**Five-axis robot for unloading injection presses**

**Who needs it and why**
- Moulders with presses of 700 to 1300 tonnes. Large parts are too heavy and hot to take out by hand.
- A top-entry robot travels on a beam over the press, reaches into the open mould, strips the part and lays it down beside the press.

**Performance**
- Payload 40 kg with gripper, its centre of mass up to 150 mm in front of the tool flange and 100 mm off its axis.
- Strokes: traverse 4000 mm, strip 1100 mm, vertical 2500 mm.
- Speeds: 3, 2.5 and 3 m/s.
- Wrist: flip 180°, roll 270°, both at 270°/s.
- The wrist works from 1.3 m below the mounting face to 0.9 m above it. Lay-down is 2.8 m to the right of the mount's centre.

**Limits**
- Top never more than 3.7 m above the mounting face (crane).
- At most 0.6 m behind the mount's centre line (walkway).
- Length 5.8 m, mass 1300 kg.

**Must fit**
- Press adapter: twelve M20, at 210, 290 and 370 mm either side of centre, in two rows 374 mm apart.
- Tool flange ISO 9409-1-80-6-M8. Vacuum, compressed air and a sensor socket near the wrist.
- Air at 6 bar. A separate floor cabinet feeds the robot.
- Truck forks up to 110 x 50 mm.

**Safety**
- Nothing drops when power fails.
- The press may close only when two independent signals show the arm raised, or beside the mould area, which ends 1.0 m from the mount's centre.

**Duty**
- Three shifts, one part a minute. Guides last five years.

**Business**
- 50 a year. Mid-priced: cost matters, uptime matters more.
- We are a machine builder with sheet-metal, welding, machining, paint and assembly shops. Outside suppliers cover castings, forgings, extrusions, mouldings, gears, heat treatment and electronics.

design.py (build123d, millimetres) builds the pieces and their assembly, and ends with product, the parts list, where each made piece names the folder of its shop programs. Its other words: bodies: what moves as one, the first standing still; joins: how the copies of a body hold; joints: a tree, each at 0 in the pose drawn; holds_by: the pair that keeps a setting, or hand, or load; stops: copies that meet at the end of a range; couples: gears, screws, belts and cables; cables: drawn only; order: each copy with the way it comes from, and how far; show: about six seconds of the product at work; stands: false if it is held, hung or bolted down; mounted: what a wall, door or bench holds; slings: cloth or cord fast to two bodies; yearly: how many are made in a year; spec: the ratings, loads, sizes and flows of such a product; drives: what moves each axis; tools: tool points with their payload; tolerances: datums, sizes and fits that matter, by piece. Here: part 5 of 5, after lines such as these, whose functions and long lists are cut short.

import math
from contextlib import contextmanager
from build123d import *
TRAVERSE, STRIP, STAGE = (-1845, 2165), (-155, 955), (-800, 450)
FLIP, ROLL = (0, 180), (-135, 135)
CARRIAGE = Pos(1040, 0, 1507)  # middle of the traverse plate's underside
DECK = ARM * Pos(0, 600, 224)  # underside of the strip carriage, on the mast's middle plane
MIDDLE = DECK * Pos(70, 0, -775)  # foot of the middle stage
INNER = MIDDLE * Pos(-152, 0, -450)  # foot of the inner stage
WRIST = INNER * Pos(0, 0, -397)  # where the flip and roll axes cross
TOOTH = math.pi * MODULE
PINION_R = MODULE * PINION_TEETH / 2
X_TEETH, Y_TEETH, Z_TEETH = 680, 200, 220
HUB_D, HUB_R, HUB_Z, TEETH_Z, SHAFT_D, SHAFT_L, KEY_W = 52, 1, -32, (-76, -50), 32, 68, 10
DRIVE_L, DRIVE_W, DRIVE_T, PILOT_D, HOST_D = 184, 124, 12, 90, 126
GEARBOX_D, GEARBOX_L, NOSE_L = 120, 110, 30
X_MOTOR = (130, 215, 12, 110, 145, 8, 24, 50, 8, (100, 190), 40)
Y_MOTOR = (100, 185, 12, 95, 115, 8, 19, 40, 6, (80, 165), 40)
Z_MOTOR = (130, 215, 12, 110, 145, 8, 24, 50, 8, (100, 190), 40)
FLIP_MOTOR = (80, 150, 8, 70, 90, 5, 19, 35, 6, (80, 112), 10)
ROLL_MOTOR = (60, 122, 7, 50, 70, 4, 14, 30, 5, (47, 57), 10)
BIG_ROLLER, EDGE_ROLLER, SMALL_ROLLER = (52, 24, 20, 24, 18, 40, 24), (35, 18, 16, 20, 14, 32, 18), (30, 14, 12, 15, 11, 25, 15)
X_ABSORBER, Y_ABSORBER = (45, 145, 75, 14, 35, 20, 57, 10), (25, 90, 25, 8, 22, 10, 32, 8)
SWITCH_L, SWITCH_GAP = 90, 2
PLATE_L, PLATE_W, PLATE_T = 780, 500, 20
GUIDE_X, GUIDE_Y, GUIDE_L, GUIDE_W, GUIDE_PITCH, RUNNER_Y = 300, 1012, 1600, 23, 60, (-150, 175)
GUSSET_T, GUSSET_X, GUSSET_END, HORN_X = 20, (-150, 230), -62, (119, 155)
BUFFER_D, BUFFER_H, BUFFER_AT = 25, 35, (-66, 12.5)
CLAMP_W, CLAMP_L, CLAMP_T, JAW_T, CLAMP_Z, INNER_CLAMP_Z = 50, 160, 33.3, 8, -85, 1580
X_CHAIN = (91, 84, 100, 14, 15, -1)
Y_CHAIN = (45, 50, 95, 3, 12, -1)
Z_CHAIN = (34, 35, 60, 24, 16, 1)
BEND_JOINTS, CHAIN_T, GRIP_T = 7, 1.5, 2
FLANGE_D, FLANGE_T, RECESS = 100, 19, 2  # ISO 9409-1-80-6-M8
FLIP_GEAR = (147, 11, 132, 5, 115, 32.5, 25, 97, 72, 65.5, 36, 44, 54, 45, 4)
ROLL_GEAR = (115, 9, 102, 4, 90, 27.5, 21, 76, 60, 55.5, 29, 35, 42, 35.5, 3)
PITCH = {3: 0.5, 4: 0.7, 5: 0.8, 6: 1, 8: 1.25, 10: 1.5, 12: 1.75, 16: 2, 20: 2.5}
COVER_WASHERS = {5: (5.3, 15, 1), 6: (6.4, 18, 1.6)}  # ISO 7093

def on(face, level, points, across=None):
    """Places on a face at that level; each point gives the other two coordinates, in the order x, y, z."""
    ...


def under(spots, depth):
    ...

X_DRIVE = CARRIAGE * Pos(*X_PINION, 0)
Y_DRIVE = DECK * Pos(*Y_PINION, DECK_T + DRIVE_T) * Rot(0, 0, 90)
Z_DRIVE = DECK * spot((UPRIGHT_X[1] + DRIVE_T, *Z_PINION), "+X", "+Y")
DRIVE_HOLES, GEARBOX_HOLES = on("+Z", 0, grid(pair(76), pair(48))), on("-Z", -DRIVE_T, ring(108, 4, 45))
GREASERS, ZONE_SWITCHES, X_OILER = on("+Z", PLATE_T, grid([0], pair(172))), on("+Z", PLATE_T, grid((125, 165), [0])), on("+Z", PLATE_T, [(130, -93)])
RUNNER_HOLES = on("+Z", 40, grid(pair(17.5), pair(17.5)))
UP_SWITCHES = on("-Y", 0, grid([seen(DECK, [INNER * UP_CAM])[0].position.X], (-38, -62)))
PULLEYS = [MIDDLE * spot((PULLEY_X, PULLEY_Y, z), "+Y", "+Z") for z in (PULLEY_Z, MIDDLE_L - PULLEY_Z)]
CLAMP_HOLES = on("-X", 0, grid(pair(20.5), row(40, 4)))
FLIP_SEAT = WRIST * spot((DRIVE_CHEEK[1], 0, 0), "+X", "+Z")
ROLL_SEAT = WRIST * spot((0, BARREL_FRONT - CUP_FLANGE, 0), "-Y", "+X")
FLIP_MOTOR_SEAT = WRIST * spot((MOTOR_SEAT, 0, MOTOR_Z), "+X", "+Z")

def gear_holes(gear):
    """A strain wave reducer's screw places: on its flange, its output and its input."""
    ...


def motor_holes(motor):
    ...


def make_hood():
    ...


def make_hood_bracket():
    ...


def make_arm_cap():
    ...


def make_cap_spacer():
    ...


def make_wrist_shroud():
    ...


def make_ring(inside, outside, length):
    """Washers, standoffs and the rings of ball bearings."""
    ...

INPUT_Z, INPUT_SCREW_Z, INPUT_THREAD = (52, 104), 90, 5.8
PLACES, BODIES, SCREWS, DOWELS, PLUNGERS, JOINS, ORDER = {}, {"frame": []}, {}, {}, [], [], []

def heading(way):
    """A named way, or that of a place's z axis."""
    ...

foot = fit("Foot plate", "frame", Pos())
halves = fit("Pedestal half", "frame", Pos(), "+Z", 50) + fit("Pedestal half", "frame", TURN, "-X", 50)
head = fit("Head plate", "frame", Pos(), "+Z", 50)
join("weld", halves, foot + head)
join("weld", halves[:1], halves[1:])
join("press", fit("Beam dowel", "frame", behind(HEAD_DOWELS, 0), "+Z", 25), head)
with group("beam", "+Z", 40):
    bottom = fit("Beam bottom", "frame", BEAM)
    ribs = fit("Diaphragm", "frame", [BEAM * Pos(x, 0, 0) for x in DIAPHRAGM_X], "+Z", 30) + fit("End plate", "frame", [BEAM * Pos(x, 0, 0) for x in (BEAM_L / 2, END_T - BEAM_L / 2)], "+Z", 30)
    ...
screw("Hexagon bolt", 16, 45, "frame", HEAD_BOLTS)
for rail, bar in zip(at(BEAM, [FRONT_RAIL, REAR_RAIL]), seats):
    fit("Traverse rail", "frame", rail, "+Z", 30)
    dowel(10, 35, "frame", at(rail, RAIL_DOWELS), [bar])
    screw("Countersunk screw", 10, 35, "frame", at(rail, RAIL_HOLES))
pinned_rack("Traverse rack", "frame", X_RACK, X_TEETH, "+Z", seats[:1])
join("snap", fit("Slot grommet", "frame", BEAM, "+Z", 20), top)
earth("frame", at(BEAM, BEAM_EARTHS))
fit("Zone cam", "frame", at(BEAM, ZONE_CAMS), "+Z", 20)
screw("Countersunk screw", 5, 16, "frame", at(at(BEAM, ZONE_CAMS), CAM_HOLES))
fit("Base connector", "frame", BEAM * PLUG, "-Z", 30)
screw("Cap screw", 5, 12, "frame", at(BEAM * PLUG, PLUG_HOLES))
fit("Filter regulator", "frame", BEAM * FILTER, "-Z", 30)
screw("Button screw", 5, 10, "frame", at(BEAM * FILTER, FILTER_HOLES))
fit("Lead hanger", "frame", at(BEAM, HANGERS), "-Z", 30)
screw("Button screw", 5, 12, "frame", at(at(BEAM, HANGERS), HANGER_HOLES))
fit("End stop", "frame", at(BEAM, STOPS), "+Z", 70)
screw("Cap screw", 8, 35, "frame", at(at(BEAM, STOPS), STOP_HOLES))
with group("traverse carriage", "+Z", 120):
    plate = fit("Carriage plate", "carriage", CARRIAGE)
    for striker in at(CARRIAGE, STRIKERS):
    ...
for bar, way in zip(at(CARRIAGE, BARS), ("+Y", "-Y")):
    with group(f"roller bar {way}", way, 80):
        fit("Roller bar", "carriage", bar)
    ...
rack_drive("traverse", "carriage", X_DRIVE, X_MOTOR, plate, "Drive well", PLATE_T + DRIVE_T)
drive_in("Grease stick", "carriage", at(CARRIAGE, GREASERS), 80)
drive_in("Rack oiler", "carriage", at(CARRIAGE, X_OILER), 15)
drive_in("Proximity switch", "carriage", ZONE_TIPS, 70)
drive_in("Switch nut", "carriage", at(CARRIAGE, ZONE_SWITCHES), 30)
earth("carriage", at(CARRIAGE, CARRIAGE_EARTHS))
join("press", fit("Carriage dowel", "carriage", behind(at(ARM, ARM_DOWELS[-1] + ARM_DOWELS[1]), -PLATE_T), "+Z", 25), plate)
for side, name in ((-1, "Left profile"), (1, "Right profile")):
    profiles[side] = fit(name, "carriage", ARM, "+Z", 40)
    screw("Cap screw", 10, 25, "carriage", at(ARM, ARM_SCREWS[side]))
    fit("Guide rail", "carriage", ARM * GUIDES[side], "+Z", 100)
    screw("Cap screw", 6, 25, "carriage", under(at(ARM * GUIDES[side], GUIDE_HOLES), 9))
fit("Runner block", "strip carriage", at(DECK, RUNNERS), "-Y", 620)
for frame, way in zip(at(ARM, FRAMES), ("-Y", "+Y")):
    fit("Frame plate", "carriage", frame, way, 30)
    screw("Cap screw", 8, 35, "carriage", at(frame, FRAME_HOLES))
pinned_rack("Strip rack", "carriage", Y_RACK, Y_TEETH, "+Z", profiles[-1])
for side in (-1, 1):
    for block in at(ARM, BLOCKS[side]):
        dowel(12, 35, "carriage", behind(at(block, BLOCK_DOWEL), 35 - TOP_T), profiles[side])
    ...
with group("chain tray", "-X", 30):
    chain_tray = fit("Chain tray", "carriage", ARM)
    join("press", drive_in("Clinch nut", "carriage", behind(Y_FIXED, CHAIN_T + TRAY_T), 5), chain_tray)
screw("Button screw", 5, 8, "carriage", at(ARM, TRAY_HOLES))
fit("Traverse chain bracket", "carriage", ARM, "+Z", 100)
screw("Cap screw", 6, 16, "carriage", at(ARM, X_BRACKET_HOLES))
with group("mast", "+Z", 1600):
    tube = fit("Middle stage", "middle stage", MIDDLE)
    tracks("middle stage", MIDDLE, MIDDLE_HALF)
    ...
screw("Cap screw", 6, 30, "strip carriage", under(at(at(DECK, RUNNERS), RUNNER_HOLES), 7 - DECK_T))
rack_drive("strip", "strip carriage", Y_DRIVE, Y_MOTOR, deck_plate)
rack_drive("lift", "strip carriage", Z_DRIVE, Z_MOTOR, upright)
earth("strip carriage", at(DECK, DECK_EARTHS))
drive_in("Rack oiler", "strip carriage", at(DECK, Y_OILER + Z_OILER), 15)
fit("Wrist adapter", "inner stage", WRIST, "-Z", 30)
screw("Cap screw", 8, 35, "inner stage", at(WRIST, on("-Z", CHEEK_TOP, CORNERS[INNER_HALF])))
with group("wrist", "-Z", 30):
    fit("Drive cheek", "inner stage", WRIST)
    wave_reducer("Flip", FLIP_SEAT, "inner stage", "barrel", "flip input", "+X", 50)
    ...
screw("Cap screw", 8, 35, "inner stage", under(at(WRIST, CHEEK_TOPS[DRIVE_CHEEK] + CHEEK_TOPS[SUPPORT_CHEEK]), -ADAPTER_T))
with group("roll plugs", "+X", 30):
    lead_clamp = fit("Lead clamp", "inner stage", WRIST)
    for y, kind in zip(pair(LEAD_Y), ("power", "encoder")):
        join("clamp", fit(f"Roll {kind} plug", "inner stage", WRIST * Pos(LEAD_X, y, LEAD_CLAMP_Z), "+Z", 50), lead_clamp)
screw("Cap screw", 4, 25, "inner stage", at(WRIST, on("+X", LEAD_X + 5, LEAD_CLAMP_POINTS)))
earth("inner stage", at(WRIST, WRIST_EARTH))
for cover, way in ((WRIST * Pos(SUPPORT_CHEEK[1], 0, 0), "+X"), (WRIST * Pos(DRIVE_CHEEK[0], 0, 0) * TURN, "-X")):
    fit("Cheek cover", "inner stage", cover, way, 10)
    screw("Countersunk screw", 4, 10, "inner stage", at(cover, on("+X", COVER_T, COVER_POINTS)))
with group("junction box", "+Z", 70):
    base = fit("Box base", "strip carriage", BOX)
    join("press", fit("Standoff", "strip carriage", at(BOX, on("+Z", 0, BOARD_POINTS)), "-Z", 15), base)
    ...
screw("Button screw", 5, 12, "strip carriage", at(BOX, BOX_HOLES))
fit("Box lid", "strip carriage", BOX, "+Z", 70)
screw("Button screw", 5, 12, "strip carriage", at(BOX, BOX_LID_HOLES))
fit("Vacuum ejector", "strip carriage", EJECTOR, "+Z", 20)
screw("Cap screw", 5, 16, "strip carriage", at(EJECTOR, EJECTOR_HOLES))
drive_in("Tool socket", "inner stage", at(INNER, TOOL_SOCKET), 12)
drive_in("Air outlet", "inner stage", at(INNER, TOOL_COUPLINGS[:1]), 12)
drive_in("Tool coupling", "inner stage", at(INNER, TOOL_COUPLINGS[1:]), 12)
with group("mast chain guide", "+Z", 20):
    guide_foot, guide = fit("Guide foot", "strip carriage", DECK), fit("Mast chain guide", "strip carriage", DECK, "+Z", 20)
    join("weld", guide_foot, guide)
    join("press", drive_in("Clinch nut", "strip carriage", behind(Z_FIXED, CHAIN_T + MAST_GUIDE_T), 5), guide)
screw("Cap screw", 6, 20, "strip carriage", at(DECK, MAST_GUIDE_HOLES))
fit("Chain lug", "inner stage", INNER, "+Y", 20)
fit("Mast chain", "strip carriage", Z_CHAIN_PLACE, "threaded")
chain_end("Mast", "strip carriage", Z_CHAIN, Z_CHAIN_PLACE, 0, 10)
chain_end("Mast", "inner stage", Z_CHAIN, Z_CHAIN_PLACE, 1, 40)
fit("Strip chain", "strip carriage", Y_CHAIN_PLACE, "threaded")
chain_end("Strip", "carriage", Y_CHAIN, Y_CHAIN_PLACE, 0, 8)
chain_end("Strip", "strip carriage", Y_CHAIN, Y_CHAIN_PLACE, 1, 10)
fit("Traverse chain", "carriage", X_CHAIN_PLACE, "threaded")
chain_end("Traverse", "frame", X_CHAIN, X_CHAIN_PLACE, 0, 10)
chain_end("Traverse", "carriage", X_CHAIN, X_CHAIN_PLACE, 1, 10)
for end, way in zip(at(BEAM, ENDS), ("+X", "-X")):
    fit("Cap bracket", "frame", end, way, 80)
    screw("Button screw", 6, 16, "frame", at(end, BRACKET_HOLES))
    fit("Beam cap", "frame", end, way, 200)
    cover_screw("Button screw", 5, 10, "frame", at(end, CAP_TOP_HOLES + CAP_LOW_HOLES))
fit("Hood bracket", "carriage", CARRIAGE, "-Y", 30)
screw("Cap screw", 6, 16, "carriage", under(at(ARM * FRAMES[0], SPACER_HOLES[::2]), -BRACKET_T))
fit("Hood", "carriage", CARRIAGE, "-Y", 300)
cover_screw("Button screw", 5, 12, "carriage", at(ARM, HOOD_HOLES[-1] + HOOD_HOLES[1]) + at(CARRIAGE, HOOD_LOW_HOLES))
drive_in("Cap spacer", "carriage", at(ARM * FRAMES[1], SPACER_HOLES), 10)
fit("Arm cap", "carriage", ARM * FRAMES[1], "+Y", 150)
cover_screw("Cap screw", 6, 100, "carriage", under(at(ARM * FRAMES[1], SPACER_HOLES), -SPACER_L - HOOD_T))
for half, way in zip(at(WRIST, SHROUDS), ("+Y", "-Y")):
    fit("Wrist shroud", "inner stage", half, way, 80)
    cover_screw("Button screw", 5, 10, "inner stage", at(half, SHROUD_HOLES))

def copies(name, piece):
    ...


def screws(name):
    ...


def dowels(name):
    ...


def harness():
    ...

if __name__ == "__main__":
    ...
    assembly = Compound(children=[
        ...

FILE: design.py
        *copies("Hood bracket", make_hood_bracket()),  # Hood bracket
        *copies("Hood", make_hood()),  # Hood
        *copies("Cap spacer", make_cap_spacer()),  # Cap spacer
        *copies("Arm cap", make_arm_cap()),  # Arm cap
        *copies("Large washer M6", make_ring(*COVER_WASHERS[6])),  # Large washer M6
        *copies("Wrist shroud", make_wrist_shroud()),  # Wrist shroud
        *dowels("Dowel 6x16"),  # Dowel 6x16
        *dowels("Dowel 6x32"),  # Dowel 6x32
        *dowels("Dowel 8x24"),  # Dowel 8x24
        *dowels("Dowel 8x40"),  # Dowel 8x40
        *dowels("Dowel 10x35"),  # Dowel 10x35
        *dowels("Dowel 12x35"),  # Dowel 12x35
        *screws("Countersunk screw M4x10"),  # Countersunk screw M4x10
        *screws("Countersunk screw M5x16"),  # Countersunk screw M5x16
        *screws("Countersunk screw M6x16"),  # Countersunk screw M6x16
        *screws("Countersunk screw M6x20"),  # Countersunk screw M6x20
        *screws("Countersunk screw M6x35"),  # Countersunk screw M6x35
        *screws("Countersunk screw M8x20"),  # Countersunk screw M8x20
        *screws("Countersunk screw M8x25"),  # Countersunk screw M8x25
        *screws("Countersunk screw M8x35"),  # Countersunk screw M8x35
        *screws("Countersunk screw M8x90"),  # Countersunk screw M8x90
        *screws("Countersunk screw M10x35"),  # Countersunk screw M10x35
        *screws("Hexagon bolt M16x45"),  # Hexagon bolt M16x45
        *screws("Set screw M4x12"),  # Set screw M4x12
        *screws("Set screw M6x8"),  # Set screw M6x8
        *screws("Cap screw M3x8"),  # Cap screw M3x8
        *screws("Cap screw M4x16"),  # Cap screw M4x16
        *screws("Cap screw M4x20"),  # Cap screw M4x20
        *screws("Cap screw M4x25"),  # Cap screw M4x25
        *screws("Cap screw M5x12"),  # Cap screw M5x12
        *screws("Cap screw M5x16"),  # Cap screw M5x16
        *screws("Cap screw M5x20"),  # Cap screw M5x20
        *screws("Cap screw M5x25"),  # Cap screw M5x25
        *screws("Cap screw M5x45"),  # Cap screw M5x45
        *screws("Cap screw M5x70"),  # Cap screw M5x70
        *screws("Cap screw M6x16"),  # Cap screw M6x16
        *screws("Cap screw M6x20"),  # Cap screw M6x20
        *screws("Cap screw M6x25"),  # Cap screw M6x25
        *screws("Cap screw M6x30"),  # Cap screw M6x30
        *screws("Cap screw M6x100"),  # Cap screw M6x100
        *screws("Cap screw M8x25"),  # Cap screw M8x25
        *screws("Cap screw M8x30"),  # Cap screw M8x30
        *screws("Cap screw M8x35"),  # Cap screw M8x35
        *screws("Cap screw M8x40"),  # Cap screw M8x40
        *screws("Cap screw M8x90"),  # Cap screw M8x90
        *screws("Cap screw M10x25"),  # Cap screw M10x25
        *screws("Cap screw M10x30"),  # Cap screw M10x30
        *screws("Cap screw M10x40"),  # Cap screw M10x40
        *screws("Cap screw M10x50"),  # Cap screw M10x50
        *screws("Button screw M5x8"),  # Button screw M5x8
        *screws("Button screw M5x10"),  # Button screw M5x10
        *screws("Button screw M5x12"),  # Button screw M5x12
        *screws("Button screw M5x40"),  # Button screw M5x40
        *screws("Button screw M6x12"),  # Button screw M6x12
        *screws("Button screw M6x16"),  # Button screw M6x16
    ])


# ---------------------------------------------------------------- the product

STEEL, ALLOY, GREY, BLUE = "mild steel S235", "aluminium 6061-T6", "#8b8e91 paint", "#1c56b0 plastic"
BLACK, BRIGHT, ARM_GREY, WRIST_GREY = "#17181b paint", "aluminium", "#a6a6a0 paint", "#2b2d31 paint"
MADE = [(STEEL, GREY, "Foot plate, Pedestal half, Head plate, Beam bottom, Beam side, Beam top, Diaphragm, End plate, Beam pad, Front seat, Rear seat, Chain guide, End stop, Roller cover"),
        (STEEL, BLACK, "Fork pocket, Guard strip, Chain tray, Traverse chain bracket, Strip chain bracket, Mast chain guide, Guide foot"),
        (STEEL, "zinc steel", "Zone cam, Height cam, Nut plate, Lead hanger, Cap bracket, Hood bracket, Box base, Box lid"),
        ("steel C45", "ground steel", "Traverse rail, Mast track"),
        ("steel C45", "blackened steel", "End washer, Pulley axle, Trunnion, Roll hub"),
        ("case-hardening steel 16MnCr5", "bright steel", "Pinion"),
        ("aluminium 6063-T6", ARM_GREY, "Left profile, Right profile"),
        ("aluminium 6063-T6", BRIGHT, "Middle stage, Inner stage, Cap spacer"),
        (ALLOY, BLACK, "Carriage plate, Roller bar, Striker, Deck, Stop block, Right roller block, Left roller block, Chain lug"),
        (ALLOY, BRIGHT, "Drive plate, Drive well, Frame plate, Upright, Gusset, Middle lid, Middle sole, Inner lid, Roller carrier, Belt block, Wrist adapter, Motor cup, Tool flange"),
        (ALLOY, WRIST_GREY, "Drive cheek, Support cheek, Cheek cover, Wrist bridge, Wrist barrel, Barrel lid"),
        ("acetal (POM)", "black plastic", "Rail wiper"),
        ("ABS", BLUE, "Beam cap, Hood, Arm cap, Wrist shroud"),
        ("FR4", "green plastic", "IO board")]


def thread(spots, m, depth, pitch=0, male=False):
    point = lambda s: [round(v, 3) for v in s.position]
    return [{"male": male, "d": m, "pitch": pitch or PITCH[m], "from": point(a), "to": point(b)} for a, b in zip(spots, under(spots, depth))]


def stud(m, top, length, pitch=0):
    return thread([Pos(0, 0, top)], m, length, pitch, True)


def bought(what, material, finish, grams, threads=(), **more):
    return {"bought": what, "material": material, "finish": finish, "grams": grams, **({"threads": list(threads)} if threads else {}), **more}


def servo(name, what, motor, grams):
    return {f"{name} motor": bought(what, "steel", "#141416 paint", round(0.84 * grams)),
            f"{name} motor rotor": bought(what, "steel", "bright steel", round(0.16 * grams), thread(on("-Z", -motor[7], [(0, 0)]), 6, 15))}


def planetary(name, ratio, motor):
    what = f"planetary reducer 120 with taper roller bearings, {ratio} to 1, 210 N m, 9 kN radial, for a motor of {motor[0]} square"
    return {f"{name} reducer": bought(what, "steel", "#202124 paint", 5600, thread(under(GEARBOX_HOLES, DRIVE_T), 8, 16) + thread(under(motor_holes(motor), motor[2] - GEARBOX_L), 8, 16)),
            f"{name} reducer output": bought(what, "steel", "bright steel", 1900, thread(on("-Z", -SHAFT_L, [(0, 0)]), 8, 19)),
            f"{name} reducer input": bought(what, "steel", "bright steel", 450, thread(on("+X", 22, [(0, INPUT_SCREW_Z)]), 6, 19 - motor[6] / 2))}


def strain_wave(name, what, gear, grams):
    return {f"{name} reducer": bought(what, "alloy steel", "grey steel", grams[0]),
            f"{name} reducer output": bought(what, "bearing steel", "bright steel", grams[1], thread(gear_holes(gear)[1], gear[3], 2 * gear[3])),
            f"{name} reducer input": bought(what, "alloy steel", "bright steel", grams[2], thread(gear_holes(gear)[2], gear[14], INPUT_THREAD))}


def follower(kind, size, grams):
    return bought(f"sealed cam follower {kind}{size[0]} with eccentric collar", "bearing steel", "bright steel", grams, stud(size[2], -size[4], size[5] - size[4], 1.5))


def fine_nut(what, m, height, grams):
    return bought(f"{what} M{m} x 1.5", "steel", "zinc steel", grams, thread([Pos(0, 0, height)], m, height, 1.5))


def shock_absorber(axis, size, joules, grams):
    what = f"hydraulic safety shock absorber M{size[0]} x 1.5, stroke {size[2]}, {joules} J, spring return"
    return {f"{axis} absorber": bought(what, "steel", "blackened steel", grams[0], stud(size[0], -1, size[1] - 2, 1.5)),
            f"{axis} absorber plunger": bought(what, "steel", "bright steel", grams[1]),
            f"{axis} absorber nut": fine_nut("lock nut", size[0], size[7], grams[2])}


def rack(teeth):
    return bought(f"hardened rack module 2, 24 x 24, {teeth} teeth", "steel C45", "blackened steel", round(4 * teeth * TOOTH))


def energy_chain(chain, kg_per_metre):
    grams = round(kg_per_metre * chain[0] * (chain[3] + chain[4] + BEND_JOINTS + 1), -1)
    return bought(f"energy chain, pitch {chain[0]}, {chain[1]} x {chain[2]}, with end brackets", "PA6", "#1a1b1d plastic", grams, flexible=True)


PIECES = {name: {"folder": name.lower().replace(" ", "_"), "material": material, "finish": finish} for material, finish, names in MADE for name in names.split(", ")}
PIECES |= {name: {"bought": f"{standard} M{m}x{length}"} for name, (standard, m, length) in SCREWS.items()}
PIECES |= {name: {"bought": f"ISO2338 {d}x{length}"} for name, (d, length) in DOWELS.items()}
PIECES |= {name: {"bought": what} for name, what in {
    "Beam dowel": "ISO2338 12x40", "Carriage dowel": "ISO2338 10x30", "Mast follower nut": "ISO4035 M12x1.5", "Gland nut": "ISO4035 M12x1.5", "Switch nut": "ISO4035 M12x1", "Clinch nut": "CLINCH M5",
    "Pulley bearing inner ring": "BEARING 6204", "Pulley bearing outer ring": "BEARING 6204", "Wrist bearing inner ring": "BEARING 6005", "Wrist bearing outer ring": "BEARING 6005",
    "Standoff": "STANDOFF M3x12", "Cable gland": "GLAND M12"}.items()}
GUIDE = f"profile rail and carriage 25, standard, {GUIDE_L} long, 26.5 kN"
PIECES |= {
    **servo("Traverse", "servo motor 400 V 3 kW at 3000 rpm, 9.5 N m, 28 peak, 4500 rpm at most, 24 V brake of 12 N m, multi-turn absolute encoder", X_MOTOR, 14500), **planetary("Traverse", 5, X_MOTOR),
    **servo("Strip", "servo motor 400 V 1.5 kW at 3000 rpm, 4.8 N m, 14.3 peak, 4500 rpm at most, 24 V brake of 6 N m, safety-rated multi-turn absolute encoder", Y_MOTOR, 7000), **planetary("Strip", 5, Y_MOTOR),
    **servo("Lift", "servo motor 400 V 3.5 kW at 3000 rpm, 11 N m, 33 peak, 4500 rpm at most, 24 V brake of 25 N m, safety-rated multi-turn absolute encoder", Z_MOTOR, 16000), **planetary("Lift", 10, Z_MOTOR),
    **servo("Flip", "servo motor 400 V 750 W at 3000 rpm, 2.4 N m, 7.2 peak, 4500 rpm at most, 24 V brake of 2.5 N m, multi-turn absolute encoder", FLIP_MOTOR, 3200),
    **servo("Roll", "servo motor 400 V 400 W at 3000 rpm, 1.3 N m, 3.8 peak, 4500 rpm at most, 24 V brake of 1.3 N m, multi-turn absolute encoder, flying leads", ROLL_MOTOR, 1600),
    **strain_wave("Flip", "sealed strain wave reducer 32 with crossed roller bearing, 100 to 1, 137 N m", FLIP_GEAR, (2900, 900, 400)),
    **strain_wave("Roll", "sealed strain wave reducer 25 with crossed roller bearing, 100 to 1, 67 N m", ROLL_GEAR, (1400, 420, 200)),
    "Traverse rack": rack(X_TEETH), "Strip rack": rack(Y_TEETH), "Lift rack": rack(Z_TEETH),
    "Traverse cam follower": follower("NUKRE", BIG_ROLLER, 470), "Mast edge cam follower": follower("NUKRE", EDGE_ROLLER, 180), "Mast cam follower": follower("KRE", SMALL_ROLLER, 95),
    "Traverse follower nut": fine_nut("thin nut", 20, 10, 36), "Mast edge follower nut": fine_nut("thin nut", 16, 8, 19),
    **shock_absorber("Traverse", X_ABSORBER, 2500, (1350, 280, 70)), **shock_absorber("Strip", Y_ABSORBER, 450, (250, 55, 25)),
    "Guide rail": bought(GUIDE, "bearing steel", "ground steel", 5130),
    "Runner block": bought(GUIDE, "bearing steel", "ground steel", 510, thread(RUNNER_HOLES, 6, 8)),
    "Thick washer": bought("hardened clamping washer DIN 6340 M8, 23 x 4", "steel", "blackened steel", 11),
    "Eccentric bush": bought("eccentric adjusting bush with hexagon head, bore 8, seat 16, throw 2", "steel", "blackened steel", 27),
    "Earth washer": bought("serrated lock washer DIN 6798 M5, 10 x 0.6", "spring steel", "zinc steel", 0.3),
    "Wave washer": bought("wave spring washer for bearing 6204, 46.6 x 39.2 x 0.6, 90 N", "spring steel", "blackened steel", 2.3, flexible=True),
    **{f"Large washer M{m}": bought(f"large or penny washer ISO7093 M{m}, {d} x {t}, zinc steel", "steel", "zinc steel", round(d * d * t / 185, 1)) for m, (_, d, t) in COVER_WASHERS.items()},
    "Slot grommet": bought("edge-protecting cable grommet for a cut-out of 160 x 100", "rubber", "black rubber", 16),
    "Cable sleeve": bought("split cable grommet for a hole of 20, two leads of 5 and 6", "PA6", "black plastic", 5),
    "Earth terminal": bought("uninsulated tubular copper cable lug, 4 mm2, stud 5", "copper", "tin", 2),
    **{f"{name} {end} cable grip": bought("strain-relief cable clamp for an energy chain, rubber inserts to order", ALLOY, BLACK, grams) for name, grams in (("Traverse", 170), ("Strip", 90), ("Mast", 35)) for end in ("fixed", "moving")},
    "Lead clamp": bought("twin clamp for two round plugs of 16 and 10", ALLOY, BRIGHT, 55),
    "Roll power plug": bought("keyed in-line plug and socket M12, 6 poles, 630 V 8 A", "brass C360", "nickel", 50),
    "Roll encoder plug": bought("keyed in-line plug and socket M8, 8 poles, screened", "brass C360", "nickel", 20),
    "Circlip": bought("shaft circlip DIN 471 20 x 1.2, groove 19 x 1.3", "spring steel", "blackened steel", 1.3, flexible=True),
    "Stage buffer": bought(f"solid polyurethane stop buffer {BUFFER_D} x {BUFFER_H}, 95 Shore A, one stud M6", "rubber PU", "black rubber", 28, stud(6, 0, 10)),
    "Grease stick": bought("spring-loaded grease stick cartridge M20 x 1.5", "acetal (POM)", "black plastic", 40, stud(20, 0, PLATE_T, 1.5)),
    "Rack oiler": bought("automatic oil dispenser, 120 cm3 a year", "PA6", "#d9d6c8 plastic", 280, stud(12, 0, 10, 1)),
    "Mast belt": bought("timing belt AT10, 32 wide, steel cords, by the metre, 3800 long", "rubber", "#a8935a rubber", 600, flexible=True),
    "Idler pulley": bought("timing pulley AT10, 40 teeth, 32 mm belt, bored to order for two bearings 6204", ALLOY, BRIGHT, 1050),
    "Belt jaw": bought("toothed clamp plate AT10 x 32, 160 long, milled and tapped to order", ALLOY, BRIGHT, 145, thread(under(CLAMP_HOLES, CLAMP_T), 5, JAW_T)),
    "Flip belt": bought("timing belt round-tooth 5 mm, 15 wide, endless, 600 long, 120 teeth", "rubber", "black rubber", 30, flexible=True),
    "Reducer pulley": bought("timing pulley HTD 5M, 44 teeth, 15 mm belt, bored to order", ALLOY, BRIGHT, 150),
    "Motor pulley": bought("timing pulley HTD 5M, 44 teeth, 15 mm belt, bore 19, keyway", ALLOY, BRIGHT, 210),
    "Traverse chain": energy_chain(X_CHAIN, 3), "Strip chain": energy_chain(Y_CHAIN, 1.3), "Mast chain": energy_chain(Z_CHAIN, 0.7),
    "Base connector": bought("heavy-duty modular connector 500 V 40 A with hood", "aluminium A380", "#26272a paint", 650),
    "Filter regulator": bought("filter-regulator G1/2, 10 bar, with lockable shut-off and exhaust valve, gauge and bracket", "aluminium A380", "#3a3c40 paint", 1050),
    "Vacuum ejector": bought("vacuum ejector with 24 V 2 W valves for vacuum (open without current) and blow-off (closed without current), non-return valve, digital vacuum switch and a through port for air", ALLOY, "#3a3c40 paint", 520),
    "Proximity switch": bought("inductive safety proximity switch M12 x 1, 24 V, self-monitoring, on at steel within 4 mm", "brass C360", "nickel", 50, stud(12, SWITCH_L - 10, SWITCH_L - 12, 1)),
    "Tool socket": bought("panel socket M12, 8 poles, 24 V 2 A, thread M16 x 1.5", "brass C360", "nickel", 25, stud(16, 0, 9, 1.5)),
    "Air outlet": bought("self-sealing push-in bulkhead fitting for tube 8, thread M16 x 1.5", "brass C360", "nickel", 30, stud(16, 0, 9, 1.5)),
    "Tool coupling": bought("push-in bulkhead coupling for tube 8, thread M16 x 1.5", "brass C360", "nickel", 30, stud(16, 0, 9, 1.5))}
PIECES["Carriage plate"]["threads"] = thread(ZONE_SWITCHES, 12, PLATE_T, 1)
PIECES["Gusset"]["threads"] = thread(UP_SWITCHES, 12, GUSSET_T, 1)


def joint(name, kind, parent, body, place, axis=None, span=None):
    return {"name": name, "type": kind, "on": parent, "moves": body, "at": [round(v, 3) for v in place.position], "axis": heading(axis or place), **({"range": list(span)} if span else {})}


def hinge(body, parent, place):
    return joint(body, "hinge", parent, body, place)


def geared(follows, drive, ratio, reducer):
    return {"follows": follows, "drive": drive, "ratio": ratio, "between": [f"{reducer} reducer input-1", f"{reducer} reducer output-1"], "unit": True}


def drive(axis, rated, peak, speed):
    return {"joint": axis, "by": [f"{axis.capitalize()} motor-1", f"{axis.capitalize()} motor rotor-1"], "rated": rated, "peak": peak, "speed": speed, "brake": True}


RACK_AXES = (("traverse", "carriage", X_DRIVE, -1, 5), ("strip", "strip carriage", Y_DRIVE, 1, 5), ("lift", "strip carriage", Z_DRIVE, -1, 10))

# These share two or more dowels each. They are set and screwed together first, and their pin holes are then reamed through both.
REAMED_TOGETHER = [["Gusset", "Upright"], ["Roller bar", "Carriage plate"], ["Striker", "Carriage plate"], ["Barrel lid", "Wrist barrel"],
                   *[[f"{hand} roller block", plate] for hand in ("Left", "Right") for plate in ("Upright", "Roller carrier")],
                   *[["Traverse rail", f"{side} seat"] for side in ("Front", "Rear")]]

product = {
    "name": "Five-axis servo beam robot, 4000 x 1100 x 2500, 40 kg",
    "yearly": 50,
    "pieces": PIECES,
    "bodies": BODIES,
    "joins": JOINS,
    "tolerances": {"together": REAMED_TOGETHER},
    "joints": [
        joint("traverse", "slide", "frame", "carriage", CARRIAGE, "+X", TRAVERSE),
        joint("strip", "slide", "carriage", "strip carriage", DECK, "+Y", STRIP),
        joint("lift", "slide", "strip carriage", "middle stage", MIDDLE, "+Z", STAGE),
        joint("telescope", "slide", "middle stage", "inner stage", INNER, "+Z", STAGE),
        joint("flip", "hinge", "inner stage", "barrel", WRIST, "+X", FLIP),
        joint("roll", "hinge", "barrel", "flange", ROLL_SEAT, "-Y", ROLL),
        *[hinge(f"{axis} {part}", body, place) for axis, body, place, _, _ in RACK_AXES for part in ("pinion", "rotor")],
        hinge("lower pulley", "middle stage", PULLEYS[0]), hinge("upper pulley", "middle stage", PULLEYS[1]),
        hinge("flip input", "inner stage", FLIP_SEAT), hinge("flip rotor", "inner stage", FLIP_MOTOR_SEAT), hinge("roll rotor", "barrel", ROLL_SEAT),
        *[joint(plunger, "slide", body, plunger, place, span=(-stroke, 0)) | {"holds_by": unit} for plunger, body, place, stroke, unit in PLUNGERS]],
    "stops": [{"joint": name, "at": end, "between": between} for name, end, between in (
        ("traverse", TRAVERSE[0], ["Traverse absorber plunger-2", "End stop-2"]), ("traverse", TRAVERSE[1], ["Traverse absorber plunger-1", "End stop-1"]),
        ("strip", STRIP[0], ["Deck-1", "Strip absorber plunger-1"]), ("strip", STRIP[1], ["Deck-1", "Strip absorber plunger-2"]),
        ("lift", STAGE[0], ["Middle lid-1", "Stage buffer-3"]), ("lift", STAGE[1], ["Middle sole-1", "Stage buffer-4"]),
        ("telescope", STAGE[0], ["Inner lid-1", "Stage buffer-1"]), ("telescope", STAGE[1], ["Wrist adapter-1", "Stage buffer-2"]),
        *[(plunger, end, unit) for plunger, _, _, stroke, unit in PLUNGERS for end in (-stroke, 0)])],
    "couples": [
        *[{"follows": f"{axis} pinion", "drive": axis, "ratio": sense * math.degrees(1 / PINION_R), "between": [f"Pinion-{k}", f"{axis.capitalize()} rack-1"]} for k, (axis, _, _, sense, _) in enumerate(RACK_AXES, 1)],
        *[geared(f"{axis} rotor", f"{axis} pinion", ratio, axis.capitalize()) for axis, _, _, _, ratio in RACK_AXES],
        # The mast belt, clamped to the strip carriage and to the inner stage, doubles the lift and turns both pulleys as it runs round them.
        {"follows": "telescope", "drive": "lift", "ratio": 1, "cable": True},
        {"follows": "upper pulley", "drive": "lower pulley", "between": ["Idler pulley-2", "Idler pulley-1"], "belt": "Mast belt-1"},
        geared("flip input", "flip", -100, "Flip"),
        {"follows": "flip rotor", "drive": "flip input", "between": ["Motor pulley-1", "Reducer pulley-1"], "belt": "Flip belt-1"},
        geared("roll rotor", "roll", -100, "Roll")],
    "slings": [["Traverse chain-1", "carriage", "frame"], ["Strip chain-1", "strip carriage", "carriage"], ["Mast chain-1", "strip carriage", "inner stage"]],
    "drives": [drive("traverse", 1400, 4100, 3000), drive("strip", 710, 2100, 2500), drive("lift", 3200, 6500, 1500), drive("flip", 137, 333, 270), drive("roll", 67, 157, 270)],
    "tools": [{"on": "Tool flange-1", "at": [round(v, 3) for v in (TOOL * Pos(0, 0, FLANGE_T)).position], "payload_kg": 40}],
    # The floor cabinet (400 V three-phase, 10 kVA) is a controller of its own; all rails come from it by the black lead to the base connector.
    #   Drive channels, 560 V link: traverse 7 A (21 peak) and lift 8 A (24 peak) on 4 x 2.5 mm2, strip 3.5 A (10.5 peak) on 4 x 1.5 mm2,
    #     flip 1.8 A (5.4 peak) on 4 x 0.75 mm2, roll 1 A (3 peak) on 4 x 0.34 mm2: the five orange power cables.
    #   Brakes, spring-applied, 24 V from the drive channels' brake outputs: traverse 0.8 A, strip 0.6 A, lift 1 A, flip 0.4 A, roll 0.3 A,
    #     on two more cores of their power cables.
    #   Encoders, 5 V 0.2 A each from their drive channels: the five green cables.
    #   Bus, 24 V 3 A from the cabinet's supply: the grey cable to the IO board, which fuses it and feeds the ejector's two valves and vacuum switch,
    #     and, behind a self-resetting fuse of 0.5 A, the tool socket. Its four outputs switch the plus side, and each has a self-resetting fuse too.
    #   Mould area free: two zone switches and two up switches, each on a grey cable of its own to a safety input. They conduct only while they
    #     see their cam, and the press may close only while both of a pair do, so a broken lead, a lost cam or a loose switch reads as unsafe.
    #   Earth: 4 mm2 wires from the base connector to the beam, and on through the chains to carriage, strip carriage and wrist, each lug on its own screw.
    #   Stop circuit: the buttons and guard doors act on the cabinet's safety relays. The drives ramp down into the cabinet's braking resistor,
    #     and after 0.5 s the relays set all five brakes and cut all five channels (stop category 1); a power cut sets the brakes at once.
    #     Safety functions in the drives, apart from the motion control, watch the lift's speed toward each end and the strip's speed all along.
    #     Each cuts its motor and sets its brake at once, which is what keeps buffers and absorbers from a blow that they can't take.
    #   Air, 6 bar: lockable shut-off valve, filter-regulator and blue hose to the ejector; from there vacuum with blow-off to the tool coupling,
    #     and air to the self-sealing outlet beside it. Shutting the valve vents the air. The ejector's non-return valve keeps the vacuum
    #     until the cups leak, so a held part is laid down first.
    "cables": harness(),
    "order": ORDER,
    "show": [
        {"move": {"traverse": -1000, "strip": 450, "lift": 400}, "seconds": 1.2},  # wait over the mould
        {"move": {"lift": 0}, "seconds": 0.6},  # go in
        {"move": {"strip": 150}, "seconds": 0.4},  # take the part
        {"move": {"strip": 500}, "seconds": 0.4},  # strip it
        {"move": {"lift": 440}, "seconds": 0.6},
        {"move": {"traverse": 1100, "strip": 800, "flip": 90}, "seconds": 1.4},
        {"move": {"lift": 60, "roll": 90}, "seconds": 0.8},  # lay it down
        {"move": {"traverse": 0, "strip": 0, "lift": 0, "flip": 0, "roll": 0}, "seconds": 1.2}],
    "stands": False,
    "mounted": ["Foot plate-1"],  # by twelve M20 of the press's adapter, inside the cell's guards; the lift's lower half reaches below the foot, into the mould
    "spec": {"grams": 1140000, "mates": [["Tool flange-1", "PCD 80"]]},
}
